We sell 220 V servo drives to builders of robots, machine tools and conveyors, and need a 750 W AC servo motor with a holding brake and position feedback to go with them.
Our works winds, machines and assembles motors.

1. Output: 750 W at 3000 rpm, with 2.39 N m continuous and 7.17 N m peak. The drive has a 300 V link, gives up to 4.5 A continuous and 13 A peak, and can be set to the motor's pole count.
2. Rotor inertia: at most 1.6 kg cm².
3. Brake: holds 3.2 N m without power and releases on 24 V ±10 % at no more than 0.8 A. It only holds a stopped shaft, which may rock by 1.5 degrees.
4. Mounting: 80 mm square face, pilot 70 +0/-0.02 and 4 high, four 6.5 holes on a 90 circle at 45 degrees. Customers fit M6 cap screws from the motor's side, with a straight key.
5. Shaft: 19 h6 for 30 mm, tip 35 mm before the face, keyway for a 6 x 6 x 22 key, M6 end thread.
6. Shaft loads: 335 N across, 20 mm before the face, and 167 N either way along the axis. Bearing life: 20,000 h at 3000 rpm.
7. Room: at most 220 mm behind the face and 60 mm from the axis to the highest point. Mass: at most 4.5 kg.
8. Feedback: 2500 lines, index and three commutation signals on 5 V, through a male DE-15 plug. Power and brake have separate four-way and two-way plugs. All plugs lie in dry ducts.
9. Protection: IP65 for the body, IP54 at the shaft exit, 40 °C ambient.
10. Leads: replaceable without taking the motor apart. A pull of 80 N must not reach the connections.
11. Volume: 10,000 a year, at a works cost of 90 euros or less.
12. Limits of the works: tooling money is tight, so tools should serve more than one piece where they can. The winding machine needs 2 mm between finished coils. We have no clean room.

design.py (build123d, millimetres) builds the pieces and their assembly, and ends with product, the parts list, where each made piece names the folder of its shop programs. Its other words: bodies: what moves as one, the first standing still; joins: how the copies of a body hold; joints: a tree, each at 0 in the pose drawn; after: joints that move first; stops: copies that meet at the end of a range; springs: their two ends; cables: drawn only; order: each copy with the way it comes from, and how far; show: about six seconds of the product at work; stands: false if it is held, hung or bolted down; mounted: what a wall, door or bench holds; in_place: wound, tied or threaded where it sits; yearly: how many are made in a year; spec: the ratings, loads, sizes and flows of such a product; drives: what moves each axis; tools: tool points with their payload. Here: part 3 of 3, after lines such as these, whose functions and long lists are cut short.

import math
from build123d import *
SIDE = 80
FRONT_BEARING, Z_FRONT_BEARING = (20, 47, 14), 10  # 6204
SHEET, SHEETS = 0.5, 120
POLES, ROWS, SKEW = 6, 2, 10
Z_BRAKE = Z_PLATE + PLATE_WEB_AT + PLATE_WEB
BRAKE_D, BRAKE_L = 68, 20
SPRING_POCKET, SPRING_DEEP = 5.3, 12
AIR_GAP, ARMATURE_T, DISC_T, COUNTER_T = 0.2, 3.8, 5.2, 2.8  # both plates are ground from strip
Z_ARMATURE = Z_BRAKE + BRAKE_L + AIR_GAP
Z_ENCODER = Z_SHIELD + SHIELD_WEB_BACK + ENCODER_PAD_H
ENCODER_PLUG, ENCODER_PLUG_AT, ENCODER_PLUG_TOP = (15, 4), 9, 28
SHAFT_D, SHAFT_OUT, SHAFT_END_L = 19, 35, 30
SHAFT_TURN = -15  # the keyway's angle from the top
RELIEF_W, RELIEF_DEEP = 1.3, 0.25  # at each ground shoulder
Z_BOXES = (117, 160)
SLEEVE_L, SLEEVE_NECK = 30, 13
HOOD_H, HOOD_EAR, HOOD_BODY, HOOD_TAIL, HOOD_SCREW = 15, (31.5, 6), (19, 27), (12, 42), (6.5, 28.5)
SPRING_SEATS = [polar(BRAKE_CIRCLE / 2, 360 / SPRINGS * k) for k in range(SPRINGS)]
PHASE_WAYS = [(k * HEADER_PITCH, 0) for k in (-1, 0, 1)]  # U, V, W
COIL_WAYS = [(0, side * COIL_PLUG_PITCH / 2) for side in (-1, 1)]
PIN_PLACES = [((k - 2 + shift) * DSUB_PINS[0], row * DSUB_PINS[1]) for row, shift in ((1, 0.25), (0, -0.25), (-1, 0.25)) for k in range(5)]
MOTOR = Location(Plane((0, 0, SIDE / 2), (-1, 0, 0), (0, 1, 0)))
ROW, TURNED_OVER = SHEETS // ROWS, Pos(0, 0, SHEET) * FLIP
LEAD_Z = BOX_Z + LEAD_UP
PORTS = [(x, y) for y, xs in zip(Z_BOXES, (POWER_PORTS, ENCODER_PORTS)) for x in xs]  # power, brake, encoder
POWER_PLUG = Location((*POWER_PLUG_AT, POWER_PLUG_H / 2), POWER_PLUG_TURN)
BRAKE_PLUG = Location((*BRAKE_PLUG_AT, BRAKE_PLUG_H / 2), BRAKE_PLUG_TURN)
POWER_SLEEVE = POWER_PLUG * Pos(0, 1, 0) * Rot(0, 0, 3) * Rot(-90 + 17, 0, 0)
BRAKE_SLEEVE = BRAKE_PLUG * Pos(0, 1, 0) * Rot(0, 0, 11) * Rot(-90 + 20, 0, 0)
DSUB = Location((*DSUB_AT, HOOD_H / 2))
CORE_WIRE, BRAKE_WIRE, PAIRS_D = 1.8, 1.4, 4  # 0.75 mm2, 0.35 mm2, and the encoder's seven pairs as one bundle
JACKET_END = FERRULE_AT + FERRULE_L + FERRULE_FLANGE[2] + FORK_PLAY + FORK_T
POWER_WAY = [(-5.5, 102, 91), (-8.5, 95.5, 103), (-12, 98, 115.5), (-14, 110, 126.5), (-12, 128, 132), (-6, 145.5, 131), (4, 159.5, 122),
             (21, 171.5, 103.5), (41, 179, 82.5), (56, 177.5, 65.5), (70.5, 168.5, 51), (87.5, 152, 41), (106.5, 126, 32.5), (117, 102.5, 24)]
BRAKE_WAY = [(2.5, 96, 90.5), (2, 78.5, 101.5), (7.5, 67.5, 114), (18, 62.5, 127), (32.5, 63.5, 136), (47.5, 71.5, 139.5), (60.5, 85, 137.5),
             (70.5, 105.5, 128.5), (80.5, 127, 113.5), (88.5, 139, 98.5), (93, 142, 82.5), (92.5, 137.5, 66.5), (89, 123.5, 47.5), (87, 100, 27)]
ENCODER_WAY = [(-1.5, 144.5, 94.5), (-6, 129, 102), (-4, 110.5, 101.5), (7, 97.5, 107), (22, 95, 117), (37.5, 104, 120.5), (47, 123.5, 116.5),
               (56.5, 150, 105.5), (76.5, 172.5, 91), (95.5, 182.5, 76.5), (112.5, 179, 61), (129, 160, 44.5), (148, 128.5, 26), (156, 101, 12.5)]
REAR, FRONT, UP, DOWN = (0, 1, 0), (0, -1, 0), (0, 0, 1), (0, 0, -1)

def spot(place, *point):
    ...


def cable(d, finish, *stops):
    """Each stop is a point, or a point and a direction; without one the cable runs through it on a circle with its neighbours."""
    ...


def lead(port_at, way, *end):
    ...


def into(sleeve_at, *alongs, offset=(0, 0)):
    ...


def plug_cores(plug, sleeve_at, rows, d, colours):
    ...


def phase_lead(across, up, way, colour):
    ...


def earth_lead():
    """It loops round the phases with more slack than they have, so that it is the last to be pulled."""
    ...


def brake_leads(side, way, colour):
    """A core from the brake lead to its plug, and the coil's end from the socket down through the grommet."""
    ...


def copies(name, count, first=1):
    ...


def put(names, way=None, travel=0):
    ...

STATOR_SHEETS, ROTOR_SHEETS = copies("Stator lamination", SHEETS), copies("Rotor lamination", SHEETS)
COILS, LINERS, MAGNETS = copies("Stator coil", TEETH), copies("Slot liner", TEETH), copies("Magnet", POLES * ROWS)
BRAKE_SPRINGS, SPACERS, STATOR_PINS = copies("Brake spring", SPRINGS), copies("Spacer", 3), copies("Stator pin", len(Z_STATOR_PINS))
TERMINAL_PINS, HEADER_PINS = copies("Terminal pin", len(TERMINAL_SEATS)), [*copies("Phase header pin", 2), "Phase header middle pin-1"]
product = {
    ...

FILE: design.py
    "joins": [
        *[[a, b, "glue"] for stack in (STATOR_SHEETS, ROTOR_SHEETS[:ROW], ROTOR_SHEETS[ROW:]) for a, b in zip(stack, stack[1:])],  # bonding varnish
        *[[name, "Stator housing-1", "press"] for name in STATOR_SHEETS + STATOR_PINS],  # the pins go in with sealant; the stack is shrunk in at 150 C
        *[[sheet, "Shaft-1", "press"] for sheet in ROTOR_SHEETS[math.ceil(RELIEF_W / SHEET):]],  # the first ones lie over the relief
        ["End insulator-1", STATOR_SHEETS[0], "glue"], ["End insulator-2", STATOR_SHEETS[-1], "glue"],  # impregnating resin
        *[[liner, STATOR_SHEETS[ROW], "glue"] for liner in LINERS],  # liners and magnets are bonded to every sheet they touch
        *[[coil, f"End insulator-{k}", "glue"] for coil in COILS for k in (1, 2)],
        *[[pin, "End insulator-2", "press"] for pin in TERMINAL_PINS],
        *[[pin, other, "solder"] for k, pin in enumerate(TERMINAL_PINS) for other in (COILS[k // 2], "Connection ring-1")],
        *[[pin, "Connection ring-1", "solder"] for pin in HEADER_PINS],
        ["Connection ring-1", "End insulator-2", "glue"],  # the resin bonds the ring to the wall
        *[[magnet, ROTOR_SHEETS[k // POLES * ROW + ROW // 2], "glue"] for k, magnet in enumerate(MAGNETS)],
        *[["Magnet band-1", magnet, "glue"] for magnet in MAGNETS],
        ["Front bearing inner ring-1", "Shaft-1", "press"], ["Rear bearing inner ring-1", "Shaft-1", "press"],
        ["Front bearing outer ring-1", "Front flange-1", "press"], ["Shaft seal case-1", "Front flange-1", "press"],
        ["Brake potting-1", "Coil body-1", "glue"], ["Brake coil-1", "Brake potting-1", "glue"],
        ["Brake grommet-1", "Coil body-1", "glue"], ["Brake socket-1", "Coil body-1", "glue"],  # the potting resin
        # The encoder comes assembled, the inner plugs latch, and the plugs' contacts lock by their lances
        ["Phase plug-1", "Phase header-1", "press"], ["Brake coil plug-1", "Brake socket-1", "press"],
        ["Encoder board-1", "Encoder base-1", "solder"], ["Encoder cap-1", "Encoder base-1", "press"], ["Encoder plug-1", "Encoder base-1", "press"],
        *[[pin, "Power plug-1" if k < 4 else "Brake plug-1", "press"] for k, pin in enumerate(copies("Plug contact", 6))],
        *[[f"{name} label-1", "Stator housing-1", "glue"] for name in ("Warning", "Rating", "Serial")],
    ],
    "joints": [
        {"name": "shaft", "type": "hinge", "on": "frame", "moves": "rotor", "at": [0, Z_FRONT_BEARING + FRONT_BEARING[2] / 2, SIDE / 2], "axis": list(REAR),
         "after": {"brake": AIR_GAP}},
        # The coil pulls the armature open and the springs close it
        {"name": "brake", "type": "slide", "on": "frame", "moves": "armature", "at": [0, Z_ARMATURE, SIDE / 2], "axis": list(FRONT), "range": [0, AIR_GAP]},
    ],
    "stops": [{"joint": "brake", "at": 0, "between": ["Armature-1", "Friction disc-1"]},
              {"joint": "brake", "at": AIR_GAP, "between": ["Armature-1", "Coil body-1"]}],
    "springs": [{"copy": name, "from": ["frame", spot(MOTOR, *seat, Z_BRAKE + BRAKE_L - SPRING_DEEP)], "to": ["armature", spot(MOTOR, *seat, Z_ARMATURE)]}
                for name, seat in zip(BRAKE_SPRINGS, SPRING_SEATS)],
    "drives": [{"joint": "shaft", "by": [COILS[0], MAGNETS[0]], "rated": 2.39, "peak": 7.17, "speed": 3000 * 6, "brake": True}],
    "tools": [{"on": "Shaft-1", "at": [0, SHAFT_END_L / 2 - SHAFT_OUT, SIDE / 2], "payload_kg": 34}],  # no payload, but the shaft's rated side load of 335 N
    # Supply rails; all come from the servo drive, which is a unit of its own:
    #   phases U, V, W: 220 V from the drive's 300 V link, 3.9 A rated, 12.5 A peak as set in the drive; power plug, power lead, phase plug and header, connection ring, nine coils in star
    #   earth: the power lead's fourth core, to a screw of its own on the brake housing
    #   brake: 24 V, 0.6 A from the drive's brake output; brake plug, brake lead, coil plug and socket, brake coil
    #   encoder: 5 V, 0.2 A from the drive's feedback port, which reads A, B, Z, U, V, W; D-sub, encoder lead, encoder plug
    #   the drive holds the fuses, the overload cut-out and the brake's surge suppressor
    #   a stop at the drive cuts the phases and the brake's supply, and the springs close the brake
    "cables": [
        lead(PORTS[0], POWER_WAY, *into(POWER_SLEEVE, SLEEVE_L, SLEEVE_NECK + 1)),
        lead(PORTS[1], BRAKE_WAY, *into(BRAKE_SLEEVE, SLEEVE_L, SLEEVE_NECK + 1)),
        lead(PORTS[2], ENCODER_WAY, (spot(DSUB, 0, HOOD_TAIL[1], 0), FRONT), (spot(DSUB, 0, 4, 0), FRONT)),
        *plug_cores(POWER_PLUG, POWER_SLEEVE, 2, CORE_WIRE, ("red plastic", "yellow plastic", "blue plastic", "green plastic")),
        *plug_cores(BRAKE_PLUG, BRAKE_SLEEVE, 1, BRAKE_WIRE, ("red plastic", "blue plastic")),
        phase_lead(-1, -1, PHASE_WAYS[0], "red plastic"),
        phase_lead(1, -1, PHASE_WAYS[1], "yellow plastic"),
        phase_lead(1, 1, PHASE_WAYS[2], "blue plastic"),
        earth_lead(),
        *brake_leads(-1, COIL_WAYS[0], "red plastic"),
        *brake_leads(1, COIL_WAYS[1], "blue plastic"),
        cable(PAIRS_D, "grey plastic", ((0, Z_BOXES[1] + JACKET_END, LEAD_Z), REAR), ((0, Z_ENCODER + ENCODER_PLUG_AT, LEAD_Z - 13), DOWN),
              ((0, Z_ENCODER + ENCODER_PLUG_AT, SIDE / 2 + ENCODER_PLUG_TOP), DOWN)),
    ],
    # The sheets are bonded into stacks first, and each rotor stack is pressed on whole
    "order": [
        put("Stator housing-1"), put(STATOR_PINS, UP, 10),
        {"group": "stator", "steps": [
            put(STATOR_SHEETS[0]), *[put(sheet, REAR, 2) for sheet in STATOR_SHEETS[1:]],
            put("End insulator-1", FRONT, 10), put(LINERS, REAR, 70), put("End insulator-2", REAR, 10), put(TERMINAL_PINS, REAR, 10),
            {"put": COILS, "in_place": "wound"},
            {"group": "ring", "steps": [put("Connection ring-1"), put(["Phase header-1", *HEADER_PINS], REAR, 5)]}, put("@ring", REAR, 10)]},
        put("@stator", REAR, 85),
        {"group": "rotor", "steps": [
            put("Shaft-1"), *[put(sheet, REAR, 150) for sheet in ROTOR_SHEETS], put("Rotor circlip-1", REAR, 90),
            put(MAGNETS[:POLES], FRONT, 110), put(MAGNETS[POLES:], REAR, 115), {"put": ["Magnet band-1"], "in_place": "wound"}]},
        {"group": "drive end", "steps": [
            put("Front flange-1"), put(["Front bearing outer ring-1", "Front bearing inner ring-1"], REAR, 25), put("Bore circlip-1", REAR, 10),
            put("Body O-ring-1", REAR, 20), put("@rotor", REAR, 70), put("Shaft circlip-1", FRONT, 50), put(["Shaft seal case-1", "Shaft seal lip-1"], FRONT, 50)]},
        put("@drive end", FRONT, 180),
        put(copies("Body screw", 4), FRONT, 25),
        put("Hub key-1", spot(Rot(0, -SHAFT_TURN, 0), 0, 0, 1), 10),
        # From here a jig holds the shaft true by its output end, until the rear shield is on
        {"group": "brake", "steps": [
            put("Coil body-1"), put("Brake coil-1", REAR, 20),
            put("Brake grommet-1", UP, 12), put("Brake socket-1", UP, 12), {"put": ["Brake potting-1"], "in_place": "poured"},
            put("Brake plate-1", FRONT, 10), put(copies("Coil body screw", 3), FRONT, 25), put("Body O-ring-2", FRONT, 10), put("Body O-ring-3", REAR, 40),
            put("Brake housing-1", REAR, 45), put(copies("Body screw", 4, 5), FRONT, 25)]},
        put("@brake", REAR, 90),
        put(BRAKE_SPRINGS, REAR, 35), put("Armature-1", REAR, 50), put(SPACERS, REAR, 25),
        # The armature is pushed home and the coil, fed at its socket, holds it there: the disc goes on free and finds its place on the hub
        put("Brake hub-1", REAR, 50), put("Friction disc-1", REAR, 50), put("Counter plate-1", REAR, 45), put(copies("Counter plate screw", 3), REAR, 30),
        put("Shim ring-1", REAR, 40),
        put(["Rear bearing outer ring-1", "Rear bearing inner ring-1"], REAR, 35),
        {"group": "shield", "steps": [put("Rear shield-1"), put("Body O-ring-4", FRONT, 10), put("Wave washer-1", FRONT, 20)]},
        put("@shield", REAR, 35), put(copies("Tie screw", 4), REAR, 100),
        put([f"Encoder {part}-1" for part in ("base", "disc", "board", "cap")], REAR, 30),
        put("Encoder hub screw-1", REAR, 25), put("Encoder plug-1", UP, 25),
        # Phasing: direct current from U to V holds the rotor, and the encoder is turned in its slots to the edge of its U track and locked
        put(copies("Encoder mount screw", 2), REAR, 35),
        {"group": "cover", "steps": [put("End cover-1"), put("Cover O-ring-1", FRONT, 10)]},  # every O-ring goes on with silicone grease
        put("@cover", REAR, 12), put(copies("Cover screw", 4), REAR, 15),
        put(["Phase plug-1", *copies("Phase plug contact", 3)], UP, 20), put("Brake coil plug-1", UP, 20),
        put("Earth lug-1", UP, 10), put("Earth washer-1", UP, 10), put("Earth screw-1", UP, 12),
        put(copies("Box gasket", 2), UP, 10), put(copies("Lead bush", 3), UP, 15), put(copies("Lead ferrule", 3), UP, 15),
        put(["Power box-1", "Encoder box-1"], UP, 15), put(copies("Box screw", 8), UP, 20),
        put([f"{name} label-1" for name in ("Warning", "Rating", "Serial")], UP, 5),
        put(["Power sleeve-1", "Brake sleeve-1"], UP, 20), put(["Power plug-1", "Brake plug-1"], FRONT, 10),
        put(copies("Plug contact", 4), tuple(-POWER_PLUG.y_axis.direction), 20), put(copies("Plug contact", 2, 5), tuple(-BRAKE_PLUG.y_axis.direction), 20),
        {"group": "feedback plug", "steps": [
            put("D-sub shell-1"), put("D-sub insert-1", REAR, 12), put(copies("D-sub pin", len(PIN_PLACES)), FRONT, 8),
            put("D-sub hood half-1", UP, 10), put("D-sub hood half-2", DOWN, 10), put("D-sub hood nut-1", UP, 5), put("D-sub hood nut-2", DOWN, 5),
            put("D-sub hood screw-1", UP, 15), put("D-sub hood screw-2", DOWN, 15), put(copies("D-sub jack screw", 2), REAR, 40)]},
        put("@feedback plug", UP, 20),
    ],
    "show": [
        {"move": {"brake": AIR_GAP}, "seconds": 0.5},
        {"move": {"shaft": 90}, "seconds": 0.8}, {"move": {"shaft": 180}, "seconds": 0.8},
        {"move": {"shaft": 900}, "seconds": 2, "steady": True}, {"move": {"shaft": 0}, "seconds": 1.5},
        {"move": {"brake": 0}, "seconds": 0.5},
    ],
    "stands": False,  # it works bolted to a machine by its flange
    "mounted": ["Front flange-1"],
    "spec": {
        "grams": 4000, "volts": 220, "watts": 750,  # the volts are the drive's output, the watts the shaft's
        "ip": 65,  # the body; the shaft's exit is IP54 and the plugs are unsealed
        "mates": [["Front flange-1", "PCD 90"]],
        "loads": [{"on": "Shaft-1", "newtons": 335, "way": list(DOWN), "at": [0, SHAFT_END_L / 2 - SHAFT_OUT, SIDE / 2]},
                  {"on": "Shaft-1", "newtons": 167, "way": list(REAR), "at": [0, -SHAFT_OUT, SIDE / 2]},
                  {"joint": "shaft", "newton_metres": 7.17}],
    },
}
